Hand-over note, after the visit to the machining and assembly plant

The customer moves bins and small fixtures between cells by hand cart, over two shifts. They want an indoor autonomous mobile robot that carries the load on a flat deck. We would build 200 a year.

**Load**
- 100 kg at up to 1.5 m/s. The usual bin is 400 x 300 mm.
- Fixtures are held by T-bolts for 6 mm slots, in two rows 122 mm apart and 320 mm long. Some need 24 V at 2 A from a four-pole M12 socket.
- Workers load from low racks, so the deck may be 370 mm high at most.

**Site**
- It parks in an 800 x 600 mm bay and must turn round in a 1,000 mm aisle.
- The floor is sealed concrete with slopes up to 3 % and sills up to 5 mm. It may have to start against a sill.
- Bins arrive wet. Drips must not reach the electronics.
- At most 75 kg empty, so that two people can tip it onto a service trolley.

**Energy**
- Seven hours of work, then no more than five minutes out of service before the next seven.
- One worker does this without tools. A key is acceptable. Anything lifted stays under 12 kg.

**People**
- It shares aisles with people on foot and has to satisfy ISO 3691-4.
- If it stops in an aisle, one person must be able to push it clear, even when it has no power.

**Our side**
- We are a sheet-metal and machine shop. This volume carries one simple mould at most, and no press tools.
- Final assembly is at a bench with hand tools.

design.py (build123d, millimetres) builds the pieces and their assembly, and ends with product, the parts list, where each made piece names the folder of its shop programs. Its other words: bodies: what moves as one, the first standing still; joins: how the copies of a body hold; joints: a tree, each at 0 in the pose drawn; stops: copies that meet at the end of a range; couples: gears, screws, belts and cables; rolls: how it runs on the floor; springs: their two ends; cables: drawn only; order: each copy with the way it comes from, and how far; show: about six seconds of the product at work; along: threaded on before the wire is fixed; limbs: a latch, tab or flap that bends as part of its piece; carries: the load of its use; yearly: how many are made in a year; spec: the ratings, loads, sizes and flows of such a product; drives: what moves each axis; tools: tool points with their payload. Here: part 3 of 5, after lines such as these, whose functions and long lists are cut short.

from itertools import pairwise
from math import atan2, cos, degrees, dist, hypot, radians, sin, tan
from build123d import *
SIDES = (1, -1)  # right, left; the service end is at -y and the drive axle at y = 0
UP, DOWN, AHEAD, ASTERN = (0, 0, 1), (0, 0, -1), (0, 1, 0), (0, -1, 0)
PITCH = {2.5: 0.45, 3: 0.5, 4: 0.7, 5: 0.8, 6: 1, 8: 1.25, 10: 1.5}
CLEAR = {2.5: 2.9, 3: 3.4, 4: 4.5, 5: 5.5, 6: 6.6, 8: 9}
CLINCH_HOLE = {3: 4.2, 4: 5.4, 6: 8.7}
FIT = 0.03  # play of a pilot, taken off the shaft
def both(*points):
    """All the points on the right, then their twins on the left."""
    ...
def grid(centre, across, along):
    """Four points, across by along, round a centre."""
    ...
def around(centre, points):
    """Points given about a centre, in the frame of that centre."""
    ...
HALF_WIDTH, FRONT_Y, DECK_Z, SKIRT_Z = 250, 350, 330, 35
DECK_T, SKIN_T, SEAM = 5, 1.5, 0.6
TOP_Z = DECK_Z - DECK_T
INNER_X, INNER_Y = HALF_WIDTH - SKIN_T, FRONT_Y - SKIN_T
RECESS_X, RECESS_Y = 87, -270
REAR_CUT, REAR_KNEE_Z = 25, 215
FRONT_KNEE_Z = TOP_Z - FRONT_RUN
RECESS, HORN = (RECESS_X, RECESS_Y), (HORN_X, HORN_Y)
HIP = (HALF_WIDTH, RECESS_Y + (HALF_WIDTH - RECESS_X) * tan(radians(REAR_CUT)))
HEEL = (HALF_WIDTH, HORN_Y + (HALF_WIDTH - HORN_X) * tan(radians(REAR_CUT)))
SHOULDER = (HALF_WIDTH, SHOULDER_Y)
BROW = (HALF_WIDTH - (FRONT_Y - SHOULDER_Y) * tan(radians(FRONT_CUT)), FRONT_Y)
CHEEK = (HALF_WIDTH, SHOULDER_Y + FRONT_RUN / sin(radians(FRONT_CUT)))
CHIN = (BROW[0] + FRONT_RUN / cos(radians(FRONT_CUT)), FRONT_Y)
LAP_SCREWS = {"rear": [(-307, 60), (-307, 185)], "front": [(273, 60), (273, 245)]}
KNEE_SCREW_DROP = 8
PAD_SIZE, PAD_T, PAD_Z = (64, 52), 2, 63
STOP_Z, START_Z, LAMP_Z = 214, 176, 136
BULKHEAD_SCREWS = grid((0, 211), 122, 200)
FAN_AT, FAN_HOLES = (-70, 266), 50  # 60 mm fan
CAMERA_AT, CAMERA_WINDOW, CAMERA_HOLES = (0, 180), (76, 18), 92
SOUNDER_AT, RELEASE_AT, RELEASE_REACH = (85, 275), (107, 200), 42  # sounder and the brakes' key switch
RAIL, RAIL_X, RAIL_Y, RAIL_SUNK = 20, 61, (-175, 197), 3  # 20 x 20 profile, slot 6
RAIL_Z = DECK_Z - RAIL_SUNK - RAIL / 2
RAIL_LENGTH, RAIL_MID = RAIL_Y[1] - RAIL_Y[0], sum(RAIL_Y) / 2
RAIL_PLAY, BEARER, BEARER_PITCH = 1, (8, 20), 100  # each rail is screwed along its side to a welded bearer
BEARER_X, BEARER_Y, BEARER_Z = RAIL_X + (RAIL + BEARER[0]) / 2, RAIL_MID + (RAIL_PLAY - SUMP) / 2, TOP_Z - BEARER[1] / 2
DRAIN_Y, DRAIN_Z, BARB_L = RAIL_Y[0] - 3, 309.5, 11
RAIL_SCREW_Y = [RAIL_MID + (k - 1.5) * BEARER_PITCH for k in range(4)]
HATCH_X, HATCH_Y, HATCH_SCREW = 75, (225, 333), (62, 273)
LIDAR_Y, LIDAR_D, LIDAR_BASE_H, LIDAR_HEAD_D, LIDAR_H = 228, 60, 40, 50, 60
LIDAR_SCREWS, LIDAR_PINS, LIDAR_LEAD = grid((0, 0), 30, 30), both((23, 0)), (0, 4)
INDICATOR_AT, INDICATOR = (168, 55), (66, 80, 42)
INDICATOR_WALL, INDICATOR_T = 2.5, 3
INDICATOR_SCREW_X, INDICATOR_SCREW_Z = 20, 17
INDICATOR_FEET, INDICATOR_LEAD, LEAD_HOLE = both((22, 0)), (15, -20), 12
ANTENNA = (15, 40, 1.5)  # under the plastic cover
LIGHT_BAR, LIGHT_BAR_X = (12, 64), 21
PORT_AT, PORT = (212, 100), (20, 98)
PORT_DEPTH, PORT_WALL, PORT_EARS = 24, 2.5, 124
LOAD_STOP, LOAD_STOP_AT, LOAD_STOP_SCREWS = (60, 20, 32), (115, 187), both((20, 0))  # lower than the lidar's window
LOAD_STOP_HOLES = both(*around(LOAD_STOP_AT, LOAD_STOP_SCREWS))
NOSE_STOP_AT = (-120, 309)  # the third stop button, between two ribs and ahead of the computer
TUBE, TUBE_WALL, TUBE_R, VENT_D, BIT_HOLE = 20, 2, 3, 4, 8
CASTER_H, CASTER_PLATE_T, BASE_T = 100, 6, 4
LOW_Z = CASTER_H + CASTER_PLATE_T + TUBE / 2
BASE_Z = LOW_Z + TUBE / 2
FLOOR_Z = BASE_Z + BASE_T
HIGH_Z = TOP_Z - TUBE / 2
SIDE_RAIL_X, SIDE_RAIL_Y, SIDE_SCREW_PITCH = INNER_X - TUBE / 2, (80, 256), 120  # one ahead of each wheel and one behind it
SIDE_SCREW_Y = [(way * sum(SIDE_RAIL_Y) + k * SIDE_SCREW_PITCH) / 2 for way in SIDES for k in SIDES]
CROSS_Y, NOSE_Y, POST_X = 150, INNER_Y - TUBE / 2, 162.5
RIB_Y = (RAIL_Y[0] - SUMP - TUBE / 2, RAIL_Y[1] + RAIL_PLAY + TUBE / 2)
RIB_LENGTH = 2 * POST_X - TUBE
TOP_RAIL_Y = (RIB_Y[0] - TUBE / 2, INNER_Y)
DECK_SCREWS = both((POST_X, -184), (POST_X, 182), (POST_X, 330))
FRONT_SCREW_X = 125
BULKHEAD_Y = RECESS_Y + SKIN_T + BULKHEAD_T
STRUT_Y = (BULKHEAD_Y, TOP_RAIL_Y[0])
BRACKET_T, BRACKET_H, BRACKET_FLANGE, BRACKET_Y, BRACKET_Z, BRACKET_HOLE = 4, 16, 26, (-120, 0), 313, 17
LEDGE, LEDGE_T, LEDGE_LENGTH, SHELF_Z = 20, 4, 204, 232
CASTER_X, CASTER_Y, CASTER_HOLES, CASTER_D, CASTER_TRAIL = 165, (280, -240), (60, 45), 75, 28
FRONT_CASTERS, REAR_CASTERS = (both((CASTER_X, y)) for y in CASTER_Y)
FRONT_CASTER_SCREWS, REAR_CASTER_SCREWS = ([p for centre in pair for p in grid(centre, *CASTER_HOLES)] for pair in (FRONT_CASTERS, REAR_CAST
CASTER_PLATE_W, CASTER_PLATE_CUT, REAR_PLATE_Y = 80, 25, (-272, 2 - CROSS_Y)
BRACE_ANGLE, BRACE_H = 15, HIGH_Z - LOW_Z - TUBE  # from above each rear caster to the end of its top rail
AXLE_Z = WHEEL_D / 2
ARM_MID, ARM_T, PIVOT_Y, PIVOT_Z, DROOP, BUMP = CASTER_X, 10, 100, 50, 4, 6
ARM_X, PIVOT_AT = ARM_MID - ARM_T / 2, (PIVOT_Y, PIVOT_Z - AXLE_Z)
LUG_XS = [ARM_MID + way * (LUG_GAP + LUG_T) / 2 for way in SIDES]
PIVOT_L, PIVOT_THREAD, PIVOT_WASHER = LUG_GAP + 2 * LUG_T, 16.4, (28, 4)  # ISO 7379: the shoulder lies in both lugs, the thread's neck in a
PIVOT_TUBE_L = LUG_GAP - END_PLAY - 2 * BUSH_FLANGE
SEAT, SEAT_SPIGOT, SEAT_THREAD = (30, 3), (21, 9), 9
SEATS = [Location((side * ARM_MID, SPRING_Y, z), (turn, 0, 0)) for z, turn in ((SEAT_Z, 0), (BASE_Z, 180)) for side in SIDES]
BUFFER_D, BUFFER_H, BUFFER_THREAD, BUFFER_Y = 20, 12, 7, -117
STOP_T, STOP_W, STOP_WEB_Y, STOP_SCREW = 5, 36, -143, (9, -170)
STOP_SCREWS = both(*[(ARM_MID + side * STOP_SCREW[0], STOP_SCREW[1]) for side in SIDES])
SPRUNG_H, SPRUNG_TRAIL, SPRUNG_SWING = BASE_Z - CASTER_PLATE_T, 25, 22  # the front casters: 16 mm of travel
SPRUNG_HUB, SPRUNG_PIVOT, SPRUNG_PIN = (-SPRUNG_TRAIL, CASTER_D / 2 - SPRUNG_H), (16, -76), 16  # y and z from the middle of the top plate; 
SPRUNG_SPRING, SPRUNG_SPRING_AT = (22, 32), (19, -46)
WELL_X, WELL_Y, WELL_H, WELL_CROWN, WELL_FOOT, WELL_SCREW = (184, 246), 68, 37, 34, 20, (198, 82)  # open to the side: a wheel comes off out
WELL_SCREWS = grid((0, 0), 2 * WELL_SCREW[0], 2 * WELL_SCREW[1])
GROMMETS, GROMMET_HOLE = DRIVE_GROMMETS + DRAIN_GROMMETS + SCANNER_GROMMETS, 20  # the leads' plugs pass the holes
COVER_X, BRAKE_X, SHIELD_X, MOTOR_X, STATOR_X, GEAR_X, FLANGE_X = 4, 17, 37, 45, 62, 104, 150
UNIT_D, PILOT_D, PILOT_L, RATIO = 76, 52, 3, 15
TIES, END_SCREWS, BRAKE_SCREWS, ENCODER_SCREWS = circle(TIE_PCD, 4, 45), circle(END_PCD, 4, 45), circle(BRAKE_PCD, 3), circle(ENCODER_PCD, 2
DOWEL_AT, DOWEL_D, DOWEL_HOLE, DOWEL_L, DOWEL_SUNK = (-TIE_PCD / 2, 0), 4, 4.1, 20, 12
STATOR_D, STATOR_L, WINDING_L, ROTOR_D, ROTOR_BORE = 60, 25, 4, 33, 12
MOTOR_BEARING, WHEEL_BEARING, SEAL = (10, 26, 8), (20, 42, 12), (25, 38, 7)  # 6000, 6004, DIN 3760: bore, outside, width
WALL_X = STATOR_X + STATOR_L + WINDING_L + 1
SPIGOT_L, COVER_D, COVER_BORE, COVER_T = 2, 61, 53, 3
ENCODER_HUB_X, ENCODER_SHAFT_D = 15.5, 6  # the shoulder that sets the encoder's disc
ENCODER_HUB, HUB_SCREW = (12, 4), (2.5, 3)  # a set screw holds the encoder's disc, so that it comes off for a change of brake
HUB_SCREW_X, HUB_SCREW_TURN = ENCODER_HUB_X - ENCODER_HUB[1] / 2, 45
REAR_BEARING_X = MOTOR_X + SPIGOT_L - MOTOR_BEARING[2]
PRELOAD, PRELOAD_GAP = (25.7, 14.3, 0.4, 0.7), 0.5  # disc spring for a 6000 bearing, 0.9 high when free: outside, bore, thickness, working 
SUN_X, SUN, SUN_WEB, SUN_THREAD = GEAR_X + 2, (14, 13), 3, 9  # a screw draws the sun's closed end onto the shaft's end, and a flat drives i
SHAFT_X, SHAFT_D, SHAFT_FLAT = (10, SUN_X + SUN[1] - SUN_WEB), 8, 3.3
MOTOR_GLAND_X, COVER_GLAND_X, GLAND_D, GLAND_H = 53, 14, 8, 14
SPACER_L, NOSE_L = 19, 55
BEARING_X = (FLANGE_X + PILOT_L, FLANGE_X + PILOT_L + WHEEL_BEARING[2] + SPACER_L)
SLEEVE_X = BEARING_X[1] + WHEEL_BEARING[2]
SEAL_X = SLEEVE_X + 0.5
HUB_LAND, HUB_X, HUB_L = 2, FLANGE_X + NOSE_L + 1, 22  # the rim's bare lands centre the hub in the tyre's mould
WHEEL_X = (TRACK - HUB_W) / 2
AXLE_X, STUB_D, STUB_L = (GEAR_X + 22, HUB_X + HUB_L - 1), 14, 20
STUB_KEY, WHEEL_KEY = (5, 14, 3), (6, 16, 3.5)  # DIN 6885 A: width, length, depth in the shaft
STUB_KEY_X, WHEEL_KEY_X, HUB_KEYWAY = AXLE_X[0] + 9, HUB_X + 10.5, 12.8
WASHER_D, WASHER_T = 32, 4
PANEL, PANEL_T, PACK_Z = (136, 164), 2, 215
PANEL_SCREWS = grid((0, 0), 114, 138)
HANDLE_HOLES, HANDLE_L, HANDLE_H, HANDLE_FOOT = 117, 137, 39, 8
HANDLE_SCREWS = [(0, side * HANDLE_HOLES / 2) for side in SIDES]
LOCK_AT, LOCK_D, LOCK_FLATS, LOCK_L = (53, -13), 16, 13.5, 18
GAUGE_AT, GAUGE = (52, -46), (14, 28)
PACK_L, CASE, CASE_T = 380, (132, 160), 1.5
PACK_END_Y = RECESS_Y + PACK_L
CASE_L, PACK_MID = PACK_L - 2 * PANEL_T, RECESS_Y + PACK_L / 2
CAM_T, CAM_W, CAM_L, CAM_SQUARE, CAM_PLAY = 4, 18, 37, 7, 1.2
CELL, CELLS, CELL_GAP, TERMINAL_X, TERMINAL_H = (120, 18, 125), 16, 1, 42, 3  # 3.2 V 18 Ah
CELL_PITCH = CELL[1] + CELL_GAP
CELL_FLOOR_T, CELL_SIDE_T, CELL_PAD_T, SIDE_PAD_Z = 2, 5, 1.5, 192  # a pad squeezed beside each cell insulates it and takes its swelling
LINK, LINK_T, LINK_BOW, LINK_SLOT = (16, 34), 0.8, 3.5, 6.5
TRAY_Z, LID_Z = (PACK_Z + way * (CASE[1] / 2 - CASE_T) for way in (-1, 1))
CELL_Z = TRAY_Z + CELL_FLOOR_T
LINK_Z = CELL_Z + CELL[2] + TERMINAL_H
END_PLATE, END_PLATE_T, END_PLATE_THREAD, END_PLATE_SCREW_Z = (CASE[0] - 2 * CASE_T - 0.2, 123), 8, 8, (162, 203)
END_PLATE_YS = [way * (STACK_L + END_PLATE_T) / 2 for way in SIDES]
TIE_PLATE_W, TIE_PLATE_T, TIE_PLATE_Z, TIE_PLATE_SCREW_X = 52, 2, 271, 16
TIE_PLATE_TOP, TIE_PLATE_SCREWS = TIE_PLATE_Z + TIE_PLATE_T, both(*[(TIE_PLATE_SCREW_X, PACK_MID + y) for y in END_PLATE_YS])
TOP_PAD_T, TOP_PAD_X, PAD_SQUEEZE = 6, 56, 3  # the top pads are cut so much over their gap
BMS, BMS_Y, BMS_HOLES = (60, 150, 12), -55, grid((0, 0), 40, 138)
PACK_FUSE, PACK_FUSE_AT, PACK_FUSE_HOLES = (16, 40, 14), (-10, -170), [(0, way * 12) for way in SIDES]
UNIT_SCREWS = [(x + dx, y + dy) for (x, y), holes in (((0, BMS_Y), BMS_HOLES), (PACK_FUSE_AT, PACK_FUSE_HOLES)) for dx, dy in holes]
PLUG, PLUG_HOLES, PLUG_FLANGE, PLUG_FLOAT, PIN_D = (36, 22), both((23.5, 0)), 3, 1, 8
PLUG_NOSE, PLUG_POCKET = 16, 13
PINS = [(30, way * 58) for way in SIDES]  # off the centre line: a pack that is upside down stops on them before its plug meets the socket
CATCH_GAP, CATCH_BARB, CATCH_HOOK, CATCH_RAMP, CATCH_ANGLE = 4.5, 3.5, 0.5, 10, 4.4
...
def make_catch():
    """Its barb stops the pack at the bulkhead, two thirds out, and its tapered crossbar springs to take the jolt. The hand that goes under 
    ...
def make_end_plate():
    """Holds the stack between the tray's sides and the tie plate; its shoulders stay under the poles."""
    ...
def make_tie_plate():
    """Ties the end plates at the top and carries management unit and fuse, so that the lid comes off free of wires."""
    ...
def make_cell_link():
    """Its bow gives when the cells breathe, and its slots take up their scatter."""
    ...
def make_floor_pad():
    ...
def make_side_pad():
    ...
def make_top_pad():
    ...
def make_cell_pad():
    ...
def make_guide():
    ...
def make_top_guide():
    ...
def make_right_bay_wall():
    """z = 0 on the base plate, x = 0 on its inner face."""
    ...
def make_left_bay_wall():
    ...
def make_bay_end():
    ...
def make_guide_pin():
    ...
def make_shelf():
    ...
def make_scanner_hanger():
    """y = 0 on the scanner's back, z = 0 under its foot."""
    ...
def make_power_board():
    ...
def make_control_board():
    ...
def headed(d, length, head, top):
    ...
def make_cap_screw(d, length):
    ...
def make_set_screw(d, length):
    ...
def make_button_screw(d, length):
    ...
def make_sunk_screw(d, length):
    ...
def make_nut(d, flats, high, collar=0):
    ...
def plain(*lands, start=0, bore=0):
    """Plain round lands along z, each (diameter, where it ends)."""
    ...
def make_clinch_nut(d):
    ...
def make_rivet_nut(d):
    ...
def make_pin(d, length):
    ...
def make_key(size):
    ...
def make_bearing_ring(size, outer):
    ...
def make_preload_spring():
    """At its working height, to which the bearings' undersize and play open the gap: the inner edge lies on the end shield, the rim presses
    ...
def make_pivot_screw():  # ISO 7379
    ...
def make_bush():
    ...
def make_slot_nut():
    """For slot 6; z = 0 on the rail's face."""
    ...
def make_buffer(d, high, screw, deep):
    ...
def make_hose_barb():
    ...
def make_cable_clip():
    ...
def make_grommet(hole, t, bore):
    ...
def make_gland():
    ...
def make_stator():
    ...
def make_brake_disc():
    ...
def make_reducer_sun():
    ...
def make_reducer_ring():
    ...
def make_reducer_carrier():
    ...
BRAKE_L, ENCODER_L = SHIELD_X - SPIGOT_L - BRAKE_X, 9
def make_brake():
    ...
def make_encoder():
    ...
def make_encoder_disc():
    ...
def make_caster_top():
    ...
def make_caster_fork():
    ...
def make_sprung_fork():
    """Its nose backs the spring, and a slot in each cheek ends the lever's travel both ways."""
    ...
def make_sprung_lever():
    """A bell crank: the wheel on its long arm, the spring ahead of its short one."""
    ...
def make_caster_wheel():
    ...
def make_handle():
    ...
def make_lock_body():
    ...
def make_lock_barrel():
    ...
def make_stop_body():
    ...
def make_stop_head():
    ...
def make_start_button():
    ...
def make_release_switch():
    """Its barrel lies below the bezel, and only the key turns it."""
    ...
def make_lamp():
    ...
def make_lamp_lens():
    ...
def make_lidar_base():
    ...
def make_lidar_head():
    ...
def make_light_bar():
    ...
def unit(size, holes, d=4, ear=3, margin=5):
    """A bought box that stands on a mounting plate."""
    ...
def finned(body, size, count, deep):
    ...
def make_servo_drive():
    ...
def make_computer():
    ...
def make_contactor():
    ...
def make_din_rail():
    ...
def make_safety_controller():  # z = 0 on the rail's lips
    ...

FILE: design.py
def make_safety_scanner():
    with BuildPart() as scanner:
        with BuildSketch():
            RectangleRounded(*SCANNER[:2], 8)
        extrude(amount=SCANNER[2])
        revolve(section([(SCANNER_HOOD[0] / 2, SCANNER[2]), (SCANNER_HOOD[1] / 2, SCANNER_H - 6), (SCANNER_HOOD[1] / 2, SCANNER_H)]), Axis.Z)
        with Locations(*[on((x, -SCANNER[1] / 2, z), ASTERN) for x, z in SCANNER_HOLES]):
            Hole(4 / 2, SCANNER_THREAD)
    return scanner.part


def connector(nose):
    """The socket has a chamfered nose and wide holes to float in; the plug has a pocket with a chamfered mouth."""
    with BuildPart() as half:
        with BuildSketch():
            RectangleRounded(*PLUG, 2)
        extrude(amount=-16)
        with BuildSketch():
            RectangleRounded(PLUG[0] + 24, PLUG[1], 2)
            with Locations(*PLUG_HOLES):
                Circle(FLOAT_SCREW[0] / 2 + PLUG_FLOAT if nose else CLEAR[3] / 2, mode=Mode.SUBTRACT)
        extrude(amount=PLUG_FLANGE)
        with BuildSketch(Plane.XY.offset(PLUG_FLANGE)):
            RectangleRounded(28 if nose else 28.6, 14 if nose else 14.6, 3)
        extrude(amount=PLUG_NOSE if nose else -PLUG_POCKET, mode=Mode.ADD if nose else Mode.SUBTRACT)
        face = half.faces().sort_by(Axis.Z)[-1]
        chamfer((face.outer_wire() if nose else face.inner_wires().sort_by(SortBy.LENGTH)[-1]).edges(), 1.5 if nose else 1)
    return half.part


FLOAT_SCREW = (4, PLUG_FLANGE + 0.2, 4)  # shoulder, its length, length of the M3 thread


def make_float_screw():  # z = 0 under the shoulder
    shoulder, long, threaded = FLOAT_SCREW
    return headed(3, threaded, [(1.5, 0), (shoulder / 2, 0), (shoulder / 2, long), (4, long), (4, long + 2)], long + 2)


def make_cell():
    with BuildPart() as cell:
        with BuildSketch():
            RectangleRounded(*CELL[:2], 2)
        extrude(amount=CELL[2])
        with Locations(*both((TERMINAL_X, 0, CELL[2]))):
            Cylinder(6, TERMINAL_H, align=STAND)
        with Locations(*both((TERMINAL_X, 0, CELL[2] + TERMINAL_H))):
            Hole(4 / 2, 6)
    return cell.part


LUG_REACH, LUG_BARREL = 18, 6.4


def make_ring_lug():
    with BuildPart() as lug:
        with BuildSketch():
            Circle(5)
            Rectangle(8, 5, align=(Align.MAX, Align.CENTER))
        extrude(amount=LINK_T)
        with BuildSketch(Plane.YZ.offset(-7)):
            Circle(LUG_BARREL / 2, align=ROOT)
        extrude(amount=7 - LUG_REACH)
        Hole(CLEAR[4] / 2)
    return lug.part


FAN_T, FILTER_T, GUARD_T, CAMERA = 25, 4, 2, (104, 26, 25)


def fan_frame(t, hole):
    with BuildPart() as frame:
        with BuildSketch():
            RectangleRounded(60, 60, 5)
            with Locations(*grid((0, 0), FAN_HOLES, FAN_HOLES)):
                Circle(hole / 2, mode=Mode.SUBTRACT)
        extrude(amount=t)
    return frame.part


def make_fan():
    with BuildPart() as fan:
        add(fan_frame(FAN_T, 4))
        Hole(57 / 2)
        Cylinder(12, FAN_T, align=STAND)
        with Locations((0, 0, FAN_T / 2)):
            with PolarLocations(20, 7):
                Box(18, 1.2, 18, rotation=(40, 0, 0))
    return fan.part


def make_finger_guard():
    with BuildPart() as grille:
        add(fan_frame(GUARD_T, CLEAR[4]))
        with BuildSketch():
            Circle(57 / 2)
            with GridLocations(6, 0, 9, 1):
                Rectangle(1.5, 60, mode=Mode.SUBTRACT)
        extrude(amount=GUARD_T, mode=Mode.SUBTRACT)
    return grille.part


def make_camera():
    with BuildPart() as camera:
        with BuildSketch():
            RectangleRounded(*CAMERA[:2], 8)
        extrude(amount=CAMERA[2])
        with Locations(*both((CAMERA_HOLES / 2, 0))):
            Hole(3 / 2, 6)
        with Locations((-25, 0), (0, 0), (25, 0)):
            Hole(5, 1)
    return camera.part


# ---- Places
def axle_at(side, x):
    """On the drive axle, x from the centre line: z points outward, and x toward the pivot."""
    return Location(Plane((side * x, 0, AXLE_Z), x_dir=AHEAD, z_dir=(side, 0, 0)))


def pivot_at(side, x, way=1):
    """On a swing arm's pivot, looking outward (1) or inward (-1)."""
    return on((side * x, PIVOT_Y, PIVOT_Z), (side * way, 0, 0))


def facing(way, y, x=0, z=0):
    """On a wall across the robot, looking ahead (1) or astern (-1), with y up."""
    return Location(Plane((x, y, z), x_dir=(-way, 0, 0), z_dir=(0, way, 0)))


def units(x, points=((0, 0),), turn=(0, 0, 0)):
    """The same places in the right and the left drive unit."""
    return [axle_at(side, x) * Location((*p, 0), turn) for side in SIDES for p in points]


def spots(place, points, z=0, turn=(0, 0, 0)):
    return [place * Location((*p, z), turn) for p in points]


FLIP, ORIGIN = (180, 0, 0), Location()
PACK_FACE, PACK_BACK, BAY_FACE = facing(-1, RECESS_Y, z=PACK_Z), facing(1, PACK_END_Y, z=PACK_Z), facing(-1, BAY_END_Y, z=PACK_Z)
LOCK = PACK_FACE * Pos(*LOCK_AT)
STOPS = [plane.location for plane in walls(RECESS, HORN, STOP_Z)]
START, LAMP = wall(HORN, HEEL, START_Z).location, wall(HORN, HEEL, LAMP_Z).location
KNEES = [plane.location for plane in (*walls(HORN, HEEL, REAR_KNEE_Z - KNEE_SCREW_DROP), *walls(CHEEK, CHIN, FRONT_KNEE_Z - KNEE_SCREW_DROP))]
PADS = [plane.location for plane in (*walls(HORN, HEEL, PAD_Z), *walls(CHEEK, CHIN, PAD_Z))]
SERVOS = [Location(Plane((side * (BAY_X + BAY_T), *SERVO_AT), x_dir=(0, side, 0), z_dir=(side, 0, 0))) for side in SIDES]
LIDAR, BOX, PORT_FLOOR = Pos(0, LIDAR_Y, DECK_Z), Pos(*INDICATOR_AT, DECK_Z), Pos(*PORT_AT, TOP_Z - PORT_DEPTH)
FAN, CAMERA_PLACE = facing(-1, INNER_Y, *FAN_AT), facing(-1, INNER_Y, *CAMERA_AT)
SOUNDER, RELEASE = facing(1, FRONT_Y, *SOUNDER_AT), facing(1, FRONT_Y, *RELEASE_AT)
NOSE_STOP = Pos(*NOSE_STOP_AT, DECK_Z)
FRONT_TOPS, REAR_TOPS = [Vector(x, y, SPRUNG_H) for x, y in FRONT_CASTERS], [Vector(x, y, CASTER_H) for x, y in REAR_CASTERS]
FRONT_AXLES, REAR_AXLES = [top + (0, *SPRUNG_HUB) for top in FRONT_TOPS], [top + (0, -CASTER_TRAIL, CASTER_D / 2 - CASTER_H) for top in REAR_TOPS]
BRACE_MID = (CASTER_Y[1] + BRACE_H / 2 * tan(radians(BRACE_ANGLE)), BASE_Z + BRACE_H / 2)
GUIDE_ROWS = both(*[(GUIDE_HOLE_X, y) for y in GUIDE_SCREW_Y])
CELL_YS = [PACK_MID + (k - (CELLS - 1) / 2) * CELL_PITCH for k in range(CELLS)]
CELL_PAD_YS = [PACK_MID + (k - CELLS / 2) * CELL_PITCH for k in range(CELLS + 1)]
LINKS = [((-1) ** k * TERMINAL_X, y + CELL_PITCH / 2) for k, y in enumerate(CELL_YS[:-1])]
POLES = [(x, y + way * CELL_PITCH / 2) for x, y in LINKS for way in SIDES] + [(-TERMINAL_X, CELL_YS[k]) for k in (0, -1)]

if __name__ == "__main__":
    side_rail, cross_tube, post, top_rail, rail_rib = make_side_rail(), make_cross_tube(), make_post(), make_top_rail(), make_rail_rib()
    outer_lug, inner_lug, skin_bracket, ledge, rail_bearer = make_outer_lug(), make_inner_lug(), make_skin_bracket(), make_ledge(), make_rail_bearer()
    swing_arm, pivot_tube, rear_caster_plate, stop_bracket, wheel_cover = make_swing_arm(), make_pivot_tube(), make_rear_caster_plate(), make_stop_bracket(), make_wheel_cover()
    bearing_housing, outer_spacer, inner_spacer, seal_sleeve, end_washer = make_bearing_housing(), make_outer_spacer(), make_inner_spacer(), make_seal_sleeve(), make_end_washer()
    axle, wheel_hub, tyre, motor_housing, end_shield, motor_cover, rotor_shaft = make_axle(), make_wheel_hub(), make_tyre(), make_motor_housing(), make_end_shield(), make_motor_cover(), make_rotor_shaft()
    corner_pad, deck_rail, corner_block, cell_link, side_pad, guide, guide_pin = make_corner_pad(), make_deck_rail(), make_corner_block(), make_cell_link(), make_side_pad(), make_guide(), make_guide_pin()
    stator, rotor, reducer_ring, reducer_carrier, reducer_sun = make_stator(), plain((ROTOR_D, STATOR_L), bore=ROTOR_BORE), make_reducer_ring(), make_reducer_carrier(), make_reducer_sun()
    brake, brake_disc = make_brake(), make_brake_disc()
    encoder, encoder_disc, hub_screw = make_encoder(), make_encoder_disc(), make_set_screw(*HUB_SCREW)
    wheel_rings, motor_rings = ([make_bearing_ring(size, outer) for outer in (True, False)] for size in (WHEEL_BEARING, MOTOR_BEARING))
    seal, gland, dowel, stub_key, wheel_key = plain((SEAL[1], SEAL[2]), bore=SEAL[0]), make_gland(), make_pin(DOWEL_D, DOWEL_L), make_key(STUB_KEY), make_key(WHEEL_KEY)
    bush, pivot_screw, pivot_washer, pivot_nut = make_bush(), make_pivot_screw(), plain(PIVOT_WASHER, bore=10.5), make_nut(10, 16, 8.4, 3)

    buffer, pack_buffer, grommet = make_buffer(BUFFER_D, BUFFER_H, 6, BUFFER_THREAD), make_buffer(*PACK_BUFFER, 4, PACK_BUFFER_THREAD), make_grommet(GROMMET_HOLE, BASE_T, 5)
    brace, rail_gutter, front_caster_plate, coil_spring, spring_seat = make_brace(), make_rail_gutter(), make_front_caster_plate(), make_coil_spring(), make_spring_seat()
    sprung_fork, sprung_lever, caster_spring = make_sprung_fork(), make_sprung_lever(), plain(SPRUNG_SPRING, bore=6)
    caster_top, caster_fork, caster_wheel = make_caster_top(), make_caster_fork(), make_caster_wheel()
    stop_body, stop_head, ring_nut, panel_nut, light_bar = make_stop_body(), make_stop_head(), make_nut(22, 26, 5), make_nut(12, 15, 3), make_light_bar()
    servo_drive, cell, ring_lug, top_pad, cell_pad, end_plate = make_servo_drive(), make_cell(), make_ring_lug(), make_top_pad(), make_cell_pad(), make_end_plate()
    float_screw, side_unit = make_float_screw(), unit(SIDE_UNIT, CONVERTER_HOLES)
    rivet_4, rivet_5, clinch_3, clinch_4, clinch_6 = make_rivet_nut(4), make_rivet_nut(5), make_clinch_nut(3), make_clinch_nut(4), make_clinch_nut(6)
    hose_barb, preload_spring, slot_nut, cable_clip, top_guide = make_hose_barb(), make_preload_spring(), make_slot_nut(), make_cable_clip(), make_top_guide()
    load_stop = make_load_stop()
    stud, nut_4, standoff, lidar_pin = make_pin(4, 15), make_nut(4, 7, 3.2, 1.8), plain((CLINCH_HOLE[3], STANDOFF_L), bore=3), make_pin(3, 8)
    button = {size: make_button_screw(*size) for size in ((3, 6), (3, 8), (4, 6), (4, 8), (4, 10), (4, 12), (5, 16), (6, 10))}
    cap = {size: make_cap_screw(*size) for size in ((2.5, 10), (3, 20), (3, 25), (5, 12), (5, 75), (6, 12), (6, 16), (8, 20))}
    sunk = {size: make_sunk_screw(*size) for size in ((3, 10), (5, 16))}

    assembly = Compound(children=[
        *[Location((s * SIDE_RAIL_X, way * sum(SIDE_RAIL_Y) / 2, LOW_Z), (0, 0, s * 90)) * side_rail for s in SIDES for way in SIDES],  # Side rail
        *[Location((0, y, LOW_Z)) * cross_tube for y in (CROSS_Y, -CROSS_Y, CASTER_Y[1])],  # Cross tube
        Location((0, NOSE_Y, LOW_Z)) * make_front_tube(),  # Front tube-1
        *[Location((x, y, (LOW_Z + HIGH_Z) / 2), (0, 90, 0)) * post for x, y in both((POST_X, CROSS_Y), (POST_X, -CROSS_Y), (POST_X, NOSE_Y))],  # Post
        *[Location((s * POST_X, *BRACE_MID), (-BRACE_ANGLE, -90, 0)) * brace for s in SIDES],  # Brace
        *[Location((s * POST_X, sum(TOP_RAIL_Y) / 2, HIGH_Z), (0, 0, 90)) * top_rail for s in SIDES],  # Top rail
        *[Location((0, y, HIGH_Z)) * rail_rib for y in RIB_Y],  # Rail rib
        *[Location((s * BEARER_X, BEARER_Y, BEARER_Z), (0, 0, 90)) * rail_bearer for s in SIDES],  # Rail bearer
        *[Location((s * (RAIL_X + RAIL / 2), BEARER_Y, TOP_Z - BEARER[1]), (0, 0, 90 - s * 90)) * rail_gutter for s in SIDES],  # Rail gutter
        *[Location(Plane((s * (BEARER_X + BEARER[0] / 2), DRAIN_Y, DRAIN_Z), x_dir=UP, z_dir=(s, 0, 0))) * hose_barb for s in SIDES],  # Hose barb
        Location((0, HATCH_SCREW[1], HIGH_Z)) * make_hatch_rib(),  # Hatch rib-1
        Location((0, NOSE_Y, HIGH_Z)) * make_front_rib(),  # Front rib-1
        Location((0, sum(STRUT_Y) / 2, HIGH_Z), (0, 0, 90)) * make_strut(),  # Strut-1
        Location((0, sum(RIB_Y) / 2, HIGH_Z), (0, 0, 90)) * make_spine(),  # Spine-1
        *[Location((s * CASTER_X, CASTER_Y[0], SPRUNG_H + CASTER_PLATE_T / 2), (0, 90 - s * 90, 0)) * front_caster_plate for s in SIDES],  # Front caster plate
        *[Location((s * CASTER_X, sum(REAR_PLATE_Y) / 2, CASTER_H)) * rear_caster_plate for s in SIDES],  # Rear caster plate
        Location((0, 0, BASE_Z)) * make_base_plate(),  # Base plate-1
        facing(-1, BULKHEAD_Y, z=PACK_Z) * make_bulkhead(),  # Bulkhead-1
        *[Location(Plane.YZ) * Pos(PIVOT_Y, PIVOT_Z, s * LUG_XS[0]) * outer_lug for s in SIDES],  # Outer lug
        *[Location(Plane.YZ) * Pos(PIVOT_Y, PIVOT_Z, s * LUG_XS[1]) * inner_lug for s in SIDES],  # Inner lug
        *[Location((s * INNER_X, y, BRACKET_Z), (0, 90 - s * 90, 0)) * skin_bracket for s in SIDES for y in BRACKET_Y],  # Skin bracket
        *[Location(Plane((s * RIB_LENGTH / 2, SHELF_Y, SHELF_Z), x_dir=(0, -s, 0), z_dir=DOWN)) * ledge for s in SIDES],  # Ledge
        *[on((s * INNER_X, y, LOW_Z), (s, 0, 0)) * rivet_4 for s in SIDES for y in SIDE_SCREW_Y],  # Side rivet nut
        *[facing(1, INNER_Y, x, z) * rivet_4 for z in (LOW_Z, HIGH_Z) for x, in both((FRONT_SCREW_X,))],  # Front rivet nut
        *[Location((x, y, TOP_Z)) * rivet_5 for x, y in DECK_SCREWS + both(HATCH_SCREW)],  # Deck rivet nut
        *[Location((x, y, BASE_Z)) * grommet for x, y in GROMMETS],  # Grommet
        *[Location(Plane((s * (POST_X + TUBE / 2), y, z), x_dir=AHEAD, z_dir=(s, 0, 0))) * cable_clip for s, y, z in CLIPS],  # Cable clip

        *[Location(Plane.YZ) * Pos(0, AXLE_Z, s * ARM_MID - ARM_T / 2) * swing_arm for s in SIDES],  # Swing arm
        *[p * spring_seat for p in SEATS],  # Spring seat
        *[p * Pos(0, 0, SEAT_SPIGOT[1]) * button[5, 16] for p in SEATS],  # Seat screw
        *[p * Pos(0, 0, SEAT[1]) * coil_spring for p in SEATS[:2]],  # Coil spring
        *[pivot_at(s, ARM_MID) * pivot_tube for s in SIDES],  # Pivot tube
        *[pivot_at(s, ARM_MID + way * PIVOT_TUBE_L / 2, way) * bush for s in SIDES for way in SIDES],  # Pivot bush
        *[pivot_at(s, ARM_MID + PIVOT_L / 2) * pivot_screw for s in SIDES],  # Pivot screw
        *[pivot_at(s, ARM_MID - PIVOT_L / 2, -1) * pivot_washer for s in SIDES],  # Pivot washer
        *[pivot_at(s, ARM_MID - PIVOT_L / 2 - PIVOT_WASHER[1], -1) * pivot_nut for s in SIDES],  # Pivot nut
        *[Location((s * ARM_MID, BUFFER_Y, SKIRT_Z), (0, 0, 180)) * stop_bracket for s in SIDES],  # Stop bracket
        *[Location((x, y, CASTER_H - STOP_T), FLIP) * cap[6, 12] for x, y in STOP_SCREWS],  # Bracket screw
        *[Location((s * ARM_MID, BUFFER_Y, BASE_Z), FLIP) * buffer for s in SIDES],  # Buffer
        *[Location((s * ARM_MID, BUFFER_Y, SKIRT_Z + STOP_T)) * buffer for s in SIDES],  # Buffer
        *[Location((s * ARM_MID, BUFFER_Y, z), turn) * button[6, 10] for z, turn in ((FLOOR_Z, (0, 0, 0)), (SKIRT_Z, FLIP)) for s in SIDES],  # Buffer screw
        *[Location((s * sum(WELL_X) / 2, 0, FLOOR_Z), (0, 0, 90 - s * 90)) * wheel_cover for s in SIDES],  # Wheel cover
        *[Location((x, y, FLOOR_Z + SKIN_T)) * button[4, 6] for x, y in WELL_SCREWS],  # Wheel cover screw

        *[p * bearing_housing for p in units(FLANGE_X)],  # Bearing housing
        *[p * wheel_rings[0] for x in BEARING_X for p in units(x)],  # Wheel bearing outer ring
        *[p * wheel_rings[1] for x in BEARING_X for p in units(x)],  # Wheel bearing inner ring
        *[p * outer_spacer for p in units(BEARING_X[1] - SPACER_L)],  # Outer spacer
        *[p * inner_spacer for p in units(BEARING_X[1] - SPACER_L)],  # Inner spacer
        *[p * seal for p in units(SEAL_X)],  # Shaft seal
        *[p * seal_sleeve for p in units(SLEEVE_X)],  # Seal sleeve
        *[p * axle for p in units(AXLE_X[0])],  # Axle
        *[p * stub_key for p in units(STUB_KEY_X, [(0, STUB_D / 2 - STUB_KEY[2])])],  # Stub key
        *[p * wheel_key for p in units(WHEEL_KEY_X, [(0, WHEEL_BEARING[0] / 2 - WHEEL_KEY[2])])],  # Wheel key
        *[p * wheel_hub for p in units(WHEEL_X, turn=(0, 0, 90))],  # Wheel hub
        *[p * tyre for p in units(WHEEL_X, turn=(0, 0, 90))],  # Tyre
        *[p * end_washer for p in units(HUB_X + HUB_L)],  # End washer
        *[p * cap[8, 20] for p in units(HUB_X + HUB_L + WASHER_T)],  # Wheel screw
        *[p * reducer_ring for p in units(GEAR_X)],  # Reducer ring
        *[p * reducer_carrier for p in units(GEAR_X)],  # Reducer carrier
        *[p * reducer_sun for p in units(SUN_X)],  # Reducer sun
        *[p * sunk[3, 10] for p in units(SUN_X + SUN[1])],  # Sun screw
        *[p * dowel for x in ((FLANGE_X + ARM_X - DOWEL_L) / 2, GEAR_X - DOWEL_SUNK) for p in units(x, [DOWEL_AT])],  # Dowel
        *[p * cap[5, 75] for p in units(ARM_X + ARM_T, TIES)],  # Tie screw
        *[p * motor_housing for p in units(MOTOR_X)],  # Motor housing
        *[p * stator for p in units(STATOR_X)],  # Stator
        *[p * rotor for p in units(STATOR_X)],  # Rotor
        *[p * rotor_shaft for p in units(SHAFT_X[0])],  # Rotor shaft
        *[p * motor_rings[0] for x in (WALL_X, REAR_BEARING_X) for p in units(x)],  # Motor bearing outer ring
        *[p * motor_rings[1] for x in (WALL_X, REAR_BEARING_X) for p in units(x)],  # Motor bearing inner ring
        *[p * preload_spring for p in units(REAR_BEARING_X - PRELOAD_GAP)],  # Preload spring
        *[p * end_shield for p in units(SHIELD_X)],  # End shield
        *[p * brake for p in units(BRAKE_X)],  # Brake
        *[p * brake_disc for p in units(BRAKE_X)],  # Brake disc
        *[p * cap[3, 25] for p in units(BRAKE_X, BRAKE_SCREWS, FLIP)],  # Brake screw
        *[p * encoder for p in units(BRAKE_X - ENCODER_L)],  # Encoder
        *[p * encoder_disc for p in units(ENCODER_HUB_X, turn=(0, 0, HUB_SCREW_TURN))],  # Encoder disc
        *[p * on(((ENCODER_SHAFT_D - FIT) / 2 + HUB_SCREW[1], 0, 0), (1, 0, 0)) * hub_screw for p in units(HUB_SCREW_X, turn=(0, 0, HUB_SCREW_TURN))],  # Hub screw
        *[p * cap[2.5, 10] for p in units(BRAKE_X - 5, ENCODER_SCREWS, FLIP)],  # Encoder screw
        *[p * motor_cover for p in units(COVER_X)],  # Motor cover
        *[p * cap[3, 20] for p in units(SHIELD_X - COVER_T, END_SCREWS, FLIP)],  # Motor cover screw
        *[p * gland for x, d in ((MOTOR_GLAND_X, UNIT_D), (COVER_GLAND_X, COVER_D)) for p in units(x, [(-d / 2, 0)], (0, -90, 0))],  # Gland

        *[Location(p) * caster_top for p in FRONT_TOPS],  # Sprung caster top
        *[Location(p) * sprung_fork for p in FRONT_TOPS],  # Sprung caster fork
        *[Location(p) * sprung_lever for p in FRONT_TOPS],  # Sprung caster lever
        *[on(p + (0, *SPRUNG_SPRING_AT), AHEAD) * caster_spring for p in FRONT_TOPS],  # Sprung caster spring
        *[on(p, (1, 0, 0)) * caster_wheel for p in FRONT_AXLES],  # Sprung caster wheel
        *[Location(p) * caster_top for p in REAR_TOPS],  # Caster top
        *[Location(p) * caster_fork for p in REAR_TOPS],  # Caster fork
        *[on(p, (1, 0, 0)) * caster_wheel for p in REAR_AXLES],  # Caster wheel
        *[p * cap[6, 12] for p in spots(ORIGIN, FRONT_CASTER_SCREWS, SPRUNG_H - 3, FLIP) + spots(ORIGIN, REAR_CASTER_SCREWS, CASTER_H - 3, FLIP)],  # Caster screw

        *[Location((s * GUIDE_HOLE_X, GUIDE_MID, FLOOR_Z), (0, 0, 90 - s * 90)) * guide for s in SIDES],  # Guide
        *[Location((s * GUIDE_HOLE_X, GUIDE_MID, BAY_ROOF_Z), (180, 0, 90 - s * 90)) * top_guide for s in SIDES],  # Top guide
        *[p * button[4, 10] for p in spots(ORIGIN, GUIDE_ROWS, FLOOR_Z + GUIDE_GRIP) + spots(ORIGIN, GUIDE_ROWS, BAY_ROOF_Z - GUIDE_GRIP, FLIP)],  # Guide screw
        Location((BAY_X, 0, FLOOR_Z)) * make_right_bay_wall(),  # Right bay wall-1
        Location((-BAY_X, 0, FLOOR_Z)) * make_left_bay_wall(),  # Left bay wall-1
        *[p * clinch_4 for p in spots(ORIGIN, GUIDE_ROWS, BAY_ROOF_Z + BAY_T)],  # Bay nut
        *[p * clinch_4 for place in SERVOS for p in spots(place, SERVO_HOLES, -BAY_T, FLIP)],  # Bay nut
        *[p * button[4, 6] for p in spots(ORIGIN, both(*BAY_FEET), FLOOR_Z + BAY_T)],  # Bay foot screw
        BAY_FACE * make_bay_end(),  # Bay end-1
        *[on((s * (BAY_X + BAY_T), BAY_END_SCREW[0], PACK_Z + way * BAY_END_SCREW[1]), (s, 0, 0)) * button[4, 6] for s in SIDES for way in SIDES],  # Bay end screw
        *[p * guide_pin for p in spots(BAY_FACE, PINS)],  # Guide pin
        *[p * button[4, 10] for p in spots(BAY_FACE, PINS, -BAY_END_T, FLIP)],  # Pin screw
        *[p * pack_buffer for p in spots(BAY_FACE, BAY_BUFFERS)],  # Pack buffer
        *[p * button[4, 8] for p in spots(BAY_FACE, BAY_BUFFERS, -BAY_END_T, FLIP)],  # Pack buffer screw
        BAY_FACE * connector(True),  # Bay socket-1
        *[p * float_screw for p in spots(BAY_FACE, PLUG_HOLES)],  # Float screw

        *[p * servo_drive for p in SERVOS],  # Servo drive
        *[p * button[4, 8] for place in SERVOS for p in spots(place, SERVO_HOLES, 3)],  # Servo screw
        Location((*FUSE_AT, FLOOR_Z)) * unit(FUSE, FUSE_HOLES),  # Main fuse-1
        Location((*CONTACTOR_AT, FLOOR_Z)) * make_contactor(),  # Contactor-1
        Location((*CONVERTER_AT, FLOOR_Z)) * finned(unit(CONVERTER, CONVERTER_HOLES), CONVERTER, 6, 8),  # Converter-1
        Location((*CHOPPER_AT, FLOOR_Z)) * finned(side_unit, SIDE_UNIT, 6, 8),  # Brake chopper-1
        Location((*RESERVE_AT, FLOOR_Z)) * side_unit,  # Release battery-1
        *[p * button[4, 8] for p in spots(ORIGIN, POWER_PART_SCREWS, FLOOR_Z + 3)],  # Power part screw
        Location((*SAFETY_AT, BASE_Z)) * make_din_rail(),  # Top-hat rail-1
        *[p * button[4, 6] for p in spots(Pos(*SAFETY_AT, BASE_Z), DIN_HOLES, 1)],  # Top-hat screw
        Location((*SAFETY_AT, BASE_Z + DIN_RAIL[2])) * make_safety_controller(),  # Safety controller-1
        Location((0, SCANNER_Y, SCANNER_Z)) * make_safety_scanner(),  # Safety scanner-1
        Location((0, SCANNER_BACK, SCANNER_Z)) * make_scanner_hanger(),  # Scanner hanger-1
        *[facing(-1, SCANNER_BACK - HANGER_T, x, SCANNER_Z + z) * button[4, 8] for x, z in SCANNER_HOLES],  # Scanner screw
        *[p * button[4, 8] for p in spots(ORIGIN, HANGER_SCREWS, BASE_Z - HANGER_T, FLIP)],  # Scanner screw
        Location((*POWER_AT, POWER_Z)) * make_power_board(),  # Power board-1
        Location((*CONTROL_AT, CONTROL_Z)) * make_control_board(),  # Control board-1
        *[p * standoff for p in spots(Pos(*POWER_AT), POWER_HOLES, BASE_Z) + spots(Pos(*CONTROL_AT), CONTROL_HOLES, SHELF_Z)],  # Standoff
        *[p * button[3, 6] for p in spots(Pos(*POWER_AT), POWER_HOLES, POWER_Z + BOARD_T) + spots(Pos(*CONTROL_AT), CONTROL_HOLES, CONTROL_Z + BOARD_T)],  # Board screw
        Location((0, SHELF_Y, SHELF_Z)) * make_shelf(),  # Shelf-1
        *[p * button[4, 6] for p in spots(ORIGIN, SHELF_SCREWS, SHELF_TOP)],  # Shelf screw
        Location((*COMPUTER_AT, SHELF_TOP)) * make_computer(),  # Computer-1
        *[p * button[4, 8] for p in spots(Pos(*COMPUTER_AT), COMPUTER_HOLES, SHELF_Z, FLIP)],  # Computer screw
        Location((*IMU_AT, SHELF_TOP)) * unit(IMU, IMU_HOLES, 3, margin=3),  # Inertial unit-1
        *[p * clinch_3 for p in spots(Pos(*IMU_AT), IMU_HOLES, SHELF_Z, FLIP)],  # Shelf clinch nut
        *[p * button[3, 8] for p in spots(Pos(*IMU_AT), IMU_HOLES, SHELF_TOP + 3)],  # Inertial screw

        ORIGIN * make_rear_skin(),  # Rear skin-1
        ORIGIN * make_front_skin(),  # Front skin-1
        Location((HALF_WIDTH, 0, 0)) * make_right_skin(),  # Right skin-1
        Location((-HALF_WIDTH, 0, 0)) * make_left_skin(),  # Left skin-1
        *[on((s * (INNER_X - SKIN_T), y, z), (-s, 0, 0)) * clinch_4 for end in ("rear", "front") for s in SIDES for y, z in LAP_SCREWS[end]],  # Lap nut
        *[on((s * HALF_WIDTH, y, z), (s, 0, 0)) * button[4, 8] for s in SIDES for y, z in SIDE_SCREWS],  # Side screw
        *[facing(-1, RECESS_Y, x, z) * button[4, 6] for x, z in BULKHEAD_SCREWS],  # Rear screw
        *[facing(1, FRONT_Y, x, z) * button[4, 8] for x, z in both((FRONT_SCREW_X, LOW_Z), (FRONT_SCREW_X, HIGH_Z))],  # Front screw
        *[p * corner_pad for p in PADS],  # Corner pad
        *[p * stop_body for p in (*STOPS, NOSE_STOP)],  # Stop button
        *[p * stop_head for p in (*STOPS, NOSE_STOP)],  # Stop head
        *[p * Location((0, 0, -t), FLIP) * ring_nut for p, t in (*[(place, SKIN_T) for place in (*STOPS, SOUNDER, RELEASE)], (NOSE_STOP, DECK_T))],  # Ring nut
        START * make_start_button(),  # Start button-1
        START * Location((0, 0, -SKIN_T), FLIP) * make_nut(19, 22, 3),  # Start nut-1
        LAMP * make_lamp(),  # Lamp-1
        LAMP * make_lamp_lens(),  # Lamp lens-1
        *[p * Location((0, 0, -t), FLIP) * panel_nut for p, t in ((LAMP, SKIN_T), (PORT_FLOOR, PORT_WALL))],  # Panel nut
        FAN * fan_frame(FILTER_T, CLEAR[4]),  # Filter-1
        FAN * Pos(0, 0, FILTER_T) * make_fan(),  # Fan-1
        FAN * Pos(0, 0, FILTER_T + FAN_T) * make_finger_guard(),  # Finger guard-1
        *[p * button[4, 8] for p in spots(FAN, grid((0, 0), FAN_HOLES, FAN_HOLES), FILTER_T + FAN_T + GUARD_T)],  # Guard screw
        *[facing(1, FRONT_Y, x, z) * button[4, 12] for x, z in grid(FAN_AT, FAN_HOLES, FAN_HOLES)],  # Fan screw
        CAMERA_PLACE * make_camera(),  # Camera-1
        *[facing(1, FRONT_Y, x, z) * button[3, 6] for x, z in around(CAMERA_AT, both((CAMERA_HOLES / 2, 0)))],  # Camera screw
        SOUNDER * plain((22, 0), (29, 2), start=-24),  # Sounder-1
        RELEASE * make_release_switch(),  # Release switch-1

        Location((0, 0, TOP_Z)) * make_deck(),  # Deck-1
        *[p * sunk[5, 16] for p in spots(ORIGIN, DECK_SCREWS, DECK_Z)],  # Deck screw
        *[Location((s * LOAD_STOP_AT[0], LOAD_STOP_AT[1], DECK_Z)) * load_stop for s in SIDES],  # Load stop
        *[p * button[5, 16] for p in spots(ORIGIN, LOAD_STOP_HOLES, TOP_Z, FLIP)],  # Load stop screw
        *[Location((s * RAIL_X, RAIL_MID, RAIL_Z), (0, 0, 90)) * deck_rail for s in SIDES],  # Deck rail
        *[on((s * (BEARER_X + BEARER[0] / 2), y, RAIL_Z), (s, 0, 0)) * cap[5, 12] for s in SIDES for y in RAIL_SCREW_Y],  # Rail screw
        *[Location(Plane((s * (RAIL_X + RAIL / 2), y, RAIL_Z), x_dir=AHEAD, z_dir=(s, 0, 0))) * slot_nut for s in SIDES for y in RAIL_SCREW_Y],  # Slot nut
        facet_place(RECESS, HIP) * make_right_rear_facet(),  # Right rear facet-1
        facet_place(RECESS, HIP, -1) * make_left_rear_facet(),  # Left rear facet-1
        facet_place(SHOULDER, BROW) * make_right_front_facet(),  # Right front facet-1
        facet_place(SHOULDER, BROW, -1) * make_left_front_facet(),  # Left front facet-1
        *[p * stud for p in spots(ORIGIN, FACET_STUDS + PORT_STUDS, DECK_Z, FLIP)],  # Deck stud
        *[p * nut_4 for p in spots(ORIGIN, FACET_STUDS, TOP_Z - SKIN_T, FLIP) + spots(ORIGIN, PORT_STUDS, TOP_Z - 3, FLIP)],  # Deck nut
        *[p * Location((0, 0, -2 * SKIN_T), FLIP) * clinch_3 for p in KNEES],  # Knee nut
        *[p * button[3, 6] for p in KNEES],  # Knee screw
        LIDAR * Pos(0, 0, -DECK_T) * make_lidar_plate(),  # Lidar plate-1
        LIDAR * Pos(0, 0, -DECK_T) * make_hatch_seal(),  # Hatch seal-1
        *[p * button[5, 16] for p in spots(ORIGIN, both(HATCH_SCREW), DECK_Z)],  # Hatch screw
        LIDAR * make_lidar_base(),  # Lidar-1
        LIDAR * Pos(0, 0, LIDAR_BASE_H) * make_lidar_head(),  # Lidar window-1
        *[p * lidar_pin for p in spots(LIDAR, LIDAR_PINS, -DECK_T)],  # Lidar pin
        *[p * sunk[3, 10] for p in spots(LIDAR, LIDAR_SCREWS, -DECK_T, FLIP)],  # Lidar screw
        BOX * make_indicator_base(),  # Indicator base-1
        BOX * Pos(*INDICATOR_LEAD, -DECK_T) * make_grommet(LEAD_HOLE, DECK_T + INDICATOR_T, 8),  # Deck grommet-1
        BOX * make_indicator_cover(),  # Indicator cover-1

        *[p * light_bar for p in spots(BOX, both((LIGHT_BAR_X, 0)), INDICATOR[2] - INDICATOR_WALL)],  # Light bar
        BOX * Location((0, 0, INDICATOR[2] - INDICATOR_WALL), FLIP) * flat_pad(ANTENNA[:2], ANTENNA[2]),  # Antenna-1
        *[p * button[3, 8] for p in spots(BOX, INDICATOR_FEET, -DECK_T, FLIP)],  # Indicator foot screw
        *[BOX * facing(way, way * INDICATOR[1] / 2, s * INDICATOR_SCREW_X, INDICATOR_SCREW_Z) * button[3, 6] for way in SIDES for s in SIDES],  # Indicator screw
        Location((*PORT_AT, TOP_Z)) * make_port_cup(),  # Port cup-1
        PORT_FLOOR * plain((12, 0), (17, 3), (12, 13), start=-14),  # Payload socket-1

        Location((0, PACK_MID, PACK_Z)) * make_pack_tray(),  # Pack tray-1
        Location((0, PACK_MID, PACK_Z), FLIP) * make_pack_lid(),  # Pack lid-1
        *[face * Location(Plane((x, y, -PANEL_T), x_dir=DOWN, z_dir=AHEAD)) * corner_block for face in (PACK_FACE, PACK_BACK) for x, y in PANEL_SCREWS],  # Corner block
        *[on((s * CASE[0] / 2, PACK_MID + y, PACK_Z + way * z), (s, 0, 0)) * button[4, 8] for s in SIDES for way in (-1, 1) for y, z in CASE_SCREWS],  # Case screw
        PACK_FACE * make_pack_panel(),  # Pack panel-1
        PACK_BACK * make_pack_end(),  # Pack end-1
        *[p * button[4, 8] for face in (PACK_FACE, PACK_BACK) for p in spots(face, PANEL_SCREWS)],  # Panel screw
        PACK_FACE * make_handle(),  # Handle-1
        *[p * clinch_6 for p in spots(PACK_FACE, HANDLE_SCREWS, -PANEL_T, FLIP)],  # Handle nut
        *[p * cap[6, 16] for p in spots(PACK_FACE, HANDLE_SCREWS, HANDLE_FOOT)],  # Handle screw
        PACK_FACE * Pos(*GAUGE_AT) * flat_pad(GAUGE, 0.8),  # Charge gauge-1
        LOCK * make_lock_body(),  # Lock-1
        LOCK * make_lock_barrel(),  # Lock barrel-1
        LOCK * Location((0, 0, -PANEL_T), (180, 0, 30)) * make_nut(LOCK_D, 19, 3),  # Lock nut-1
        LOCK * Pos(0, 0, -LOCK_L) * make_cam(),  # Cam-1
        LOCK * Location((0, 0, -LOCK_L - CAM_T), FLIP) * plain((9, 0.8), bore=4.3),  # Cam washer-1
        LOCK * Location((0, 0, -LOCK_L - CAM_T - 0.8), FLIP) * button[4, 8],  # Cam screw-1
        PACK_BACK * connector(False),  # Pack plug-1
        *[p * clinch_3 for p in spots(PACK_BACK, PLUG_HOLES, -PANEL_T, FLIP)],  # Plug nut
        *[p * button[3, 8] for p in spots(PACK_BACK, PLUG_HOLES, PLUG_FLANGE)],  # Connector screw
        ORIGIN * make_catch(),  # Catch-1
        *[on((CATCH_X + CASE_T, y, z), (1, 0, 0)) * clinch_3 for y, z in CATCH_SCREWS],  # Catch nut
        *[on((CATCH_X - CATCH_GAP, y, z), (-1, 0, 0)) * button[3, 8] for y, z in CATCH_SCREWS],  # Catch screw
        Location((0, PACK_MID, TRAY_Z)) * make_floor_pad(),  # Floor pad-1
        *[Location(Plane((s * (CASE[0] / 2 - CASE_T), PACK_MID, SIDE_PAD_Z), x_dir=AHEAD, z_dir=(-s, 0, 0))) * side_pad for s in SIDES],  # Side pad
        *[Location((0, y, CELL_Z), (0, 0, 180 * k)) * cell for k, y in enumerate(CELL_YS)],  # Cell
        *[facing(1, y - CELL_PAD_T / 2, z=CELL_Z + CELL[2] / 2) * cell_pad for y in CELL_PAD_YS],  # Cell pad
        *[facing(1, PACK_MID + y, z=TRAY_Z) * end_plate for y in END_PLATE_YS],  # End plate
        *[on((s * CASE[0] / 2, PACK_MID + y, z), (s, 0, 0)) * button[4, 8] for s in SIDES for y in END_PLATE_YS for z in END_PLATE_SCREW_Z],  # End plate screw
        *[Location((x, y, LINK_Z)) * cell_link for x, y in LINKS],  # Cell link
        *[Location((x, y, LINK_Z), (0, 0, way * 90)) * ring_lug for (x, y), way in zip(POLES[-2:], SIDES)],  # Ring lug
        *[Location((x, y, LINK_Z + LINK_T)) * button[4, 6] for x, y in POLES],  # Pole screw
        *[Location(Plane.YZ) * Pos(PACK_MID, (LID_Z + CELL_Z + CELL[2] - PAD_SQUEEZE) / 2, s * TOP_PAD_X - TOP_PAD_T / 2) * top_pad for s in SIDES],  # Top pad
        Location((0, PACK_MID, TIE_PLATE_Z)) * make_tie_plate(),  # Tie plate-1
        *[p * button[4, 8] for p in spots(ORIGIN, TIE_PLATE_SCREWS, TIE_PLATE_TOP)],  # Tie plate screw
        Location((0, BMS_Y, TIE_PLATE_TOP)) * flat_pad(BMS[:2], BMS[2], BMS_HOLES, 3),  # Management unit-1
        Location((*PACK_FUSE_AT, TIE_PLATE_TOP)) * flat_pad(PACK_FUSE[:2], PACK_FUSE[2], PACK_FUSE_HOLES, 3),  # Pack fuse-1
        *[p * button[3, 8] for p in spots(ORIGIN, UNIT_SCREWS, TIE_PLATE_Z, FLIP)],  # Unit screw
    ])


# ---- Product
def n(name, *numbers):
    """The copies of a piece with these numbers."""
    return [f"{name}-{k}" for k in numbers]


def first(name, count, after=0):
    return n(name, *range(after + 1, after + count + 1))


def made(material, finish, *names):
    return {name: {"folder": name.lower().replace(" ", "_"), "material": material, "finish": finish} for name in names}


def standard(size, *names, finish="blackened steel"):
    return {name: {"bought": size, "finish": finish} for name in names}


def bought(what, finish, material, grams, *threads):
    return {"bought": what, "finish": finish, "material": material, "grams": grams, **({"threads": list(threads)} if threads else {})}


def thread(male, d, start, end, at=(0, 0), pitch=None):
    return {"male": male, "d": d, "pitch": pitch or PITCH[d], "from": [*at, start], "to": [*at, end]}


def joined(how, *pairs):
    """Each pair is two lists of copies; a short list repeats along the long one."""
    return [[a[k % len(a)], b[k % len(b)], how] for a, b in pairs for k in range(max(len(a), len(b)))]


def put(copies, way=UP, travel=60):
    return {"put": [copies] if isinstance(copies, str) else copies, "from": list(way), "travel": travel}


def each(copies, way=UP, travel=60):
    return [put(copy, way, travel) for copy in copies]


def group(name, *stages):
    return {"group": name, "steps": list(stages)}


def outward(place, sign=1):
    return [round(sign * v, 4) for v in Plane(place).z_dir]


WHITE, BLACK, DECK_GREY, METAL, ZINC = "#e4e3df paint", "#202227 paint", "#77726a paint", "aluminium", "zinc steel"
PLASTIC, RUBBER, STAINLESS = "black plastic", "black rubber", "stainless steel"
HANDS = (("right", 1, 1), ("left", -1, 2))  # name, side, number of the copy
REDUCER, MOTOR = "planetary reducer 15:1, two stages, 76 mm, 20 N m", "frameless brushless motor 60 x 25, 48 V 200 W, 0.64 N m at 3000 rpm"
BRAKE, ENCODER, CASTER = "spring-applied brake 24 V 6 W, 1 N m", "optical encoder 1024 lines, set-screw hub, 5 V", "swivel plate castor 75 mm, double ball race, 80 kg"
STOP, LOCK_UNIT, LAMP_UNIT = "emergency stop switch 22 mm, 40 mm head, 3 NC, turn to release, IP65", "cam lock 16 mm, quarter turn with detent", "panel lamp 12 mm, green LED 24 V 0.3 W"
LIDAR_UNIT = "lidar 60 mm, 360 degrees, with base seal, 24 V 6 W"
SPRUNG_CASTER = "spring-loaded swivel plate castor 75 mm, double ball race, 80 kg, 16 mm travel, 75 N preload, 40 N/mm"

PIECES = {
    **made("mild steel S235", BLACK, "Side rail", "Cross tube", "Front tube", "Post", "Brace", "Top rail", "Rail rib", "Hatch rib", "Front rib", "Strut", "Spine",
           "Base plate", "Bulkhead", "Outer lug", "Inner lug", "Skin bracket", "Ledge", "Rail bearer", "Swing arm", "Pivot tube", "Rear caster plate"),
    **made("structural steel S355", BLACK, "Front caster plate"),
    **made("mild steel S235", ZINC, "Stop bracket", "Bay end", "Scanner hanger"),
    **made("spring steel", "blackened steel", "Coil spring"),
    **made("free-cutting steel 11SMnPb30", ZINC, "Spring seat"),
    **made("steel DC01", WHITE, "Rear skin", "Front skin", "Right skin", "Left skin"),
    **made("mild steel S235", WHITE, "Pack panel"),
    **made("steel DC01", BLACK, "Right rear facet", "Left rear facet", "Right front facet", "Left front facet", "Wheel cover", "Rail gutter"),
    **made("steel DC01", ZINC, "Right bay wall", "Left bay wall", "Pack end", "Indicator base"),
    **made("structural steel S355", ZINC, "Cam"),
    **made("aluminium 5052-H32", DECK_GREY, "Deck", "Lidar plate"),
    **made("aluminium 5052-H32", METAL, "Shelf", "Pack tray", "Pack lid", "Tie plate"),
    **made("aluminium 6063-T6", METAL, "Deck rail"),
    **made("aluminium 6061-T6", METAL, "Bearing housing", "Motor housing", "End shield", "Motor cover", "Wheel hub", "Corner block", "End plate", "Load stop"),
    **made("copper", "tin", "Cell link"),
    **made("steel C45", "blackened steel", "Axle", "Rotor shaft", "Outer spacer", "Inner spacer", "Seal sleeve", "End washer"),
    **made("stainless steel 303", STAINLESS, "Guide pin"),
    **made("TPU", "dark grey plastic", "Tyre"),
    **made("acetal (POM)", "white plastic", "Guide", "Top guide"),
    **made("PA12", PLASTIC, "Indicator cover", "Port cup", "Catch"),
    **made("rubber EPDM", RUBBER, "Corner pad"),
    **made("foam", "dark grey plastic", "Floor pad", "Side pad", "Top pad", "Cell pad"),
    **made("FR4", "green plastic", "Power board", "Control board"),

    **standard("ISO7380 M3x6", "Board screw", "Camera screw", "Knee screw", "Indicator screw", finish=STAINLESS),
    **standard("ISO7380 M3x8", "Connector screw", "Inertial screw", "Unit screw", "Catch screw", "Indicator foot screw", finish=STAINLESS),
    **standard("ISO7380 M4x6", "Wheel cover screw", "Bay foot screw", "Bay end screw", "Top-hat screw", "Shelf screw", "Pole screw", finish=STAINLESS),
    **standard("ISO7380 M4x6", "Rear screw"),
    **standard("ISO7380 M4x8", "Power part screw", "Servo screw", "Computer screw", "Side screw", "Front screw", "Case screw", "Panel screw", "Cam screw", "Guard screw",
               "End plate screw", "Tie plate screw", "Pack buffer screw", "Scanner screw", finish=STAINLESS),
    **standard("ISO7380 M4x10", "Guide screw", "Pin screw", finish=STAINLESS),
    **standard("ISO7380 M4x12", "Fan screw", finish=STAINLESS),
    **standard("ISO7380 M5x16", "Hatch screw", "Seat screw", "Load stop screw"),
    **standard("ISO7380 M6x10", "Buffer screw"),
    **standard("ISO4026 M2.5x3", "Hub screw"),
    **standard("ISO4762 M2.5x10", "Encoder screw"),
    **standard("ISO4762 M3x20", "Motor cover screw"),
    **standard("ISO4762 M3x25", "Brake screw"),
    **standard("ISO4762 M5x12", "Rail screw"),
    **standard("ISO4762 M5x75", "Tie screw"),
    **standard("ISO4762 M6x12", "Caster screw", "Bracket screw"),
    **standard("ISO4762 M6x16", "Handle screw"),
    **standard("ISO4762 M8x20", "Wheel screw"),
    **standard("ISO10642 M3x10", "Lidar screw", "Sun screw"),
    **standard("ISO10642 M5x16", "Deck screw"),
    **standard("ISO7040 M10", "Pivot nut", finish=ZINC),
    **standard("ISO10511 M4", "Deck nut", finish=ZINC),
    **standard("ISO7089 M4", "Cam washer", finish=ZINC),
    **standard("ISO2338 4x20", "Dowel", finish="steel"),
    **standard("ISO2338 3x8", "Lidar pin", finish="steel"),
    **standard("CLINCH M3", "Knee nut", "Shelf clinch nut", "Plug nut", "Catch nut", finish=ZINC),
    **standard("CLINCH M4", "Lap nut", "Bay nut", finish=ZINC),
    **standard("CLINCH M6", "Handle nut", finish=ZINC),
    **standard("STUD M4x15", "Deck stud", finish=DECK_GREY),
    **standard("STANDOFF M3x10", "Standoff", finish=ZINC),
    **standard("BEARING 6004", "Wheel bearing outer ring", "Wheel bearing inner ring", finish="steel"),
    **standard("BEARING 6000", "Motor bearing outer ring", "Motor bearing inner ring", finish="steel"),
    **{name: bought(f"rivet nut M{d}, knurled, flush head", ZINC, "steel", d / 3, thread(False, d, 0, -2.5 * d)) for name, d in (("Side rivet nut", 4), ("Front rivet nut", 4), ("Deck rivet nut", 5))},
    "Hose barb": bought("hose barb M5 for 3 mm bore, with sealing ring", "nickel", "brass", 2, thread(True, 5, 0, -4)),
    "Hatch seal": bought("self-adhesive closed-cell EPDM sponge strip, slit to 2.2 x 5", RUBBER, "foam", 1),
    "Cable clip": bought("self-adhesive cable clip 19 x 19, for 4 mm", PLASTIC, "PA6", 1),
    "Grommet": bought("slit grommet 20 x 4, grips 5 mm", RUBBER, "rubber EPDM", 3),
    "Deck grommet": bought("slit grommet 12 x 8", RUBBER, "rubber EPDM", 1),
    "Gland": bought("cable gland M8", "nickel", "brass", 8, thread(True, GLAND_D, 0, -5)),
    "Pivot bush": bought("flanged bronze bush 12 x 16 x 16, oil-filled", "bronze", "sintered bronze", 12),
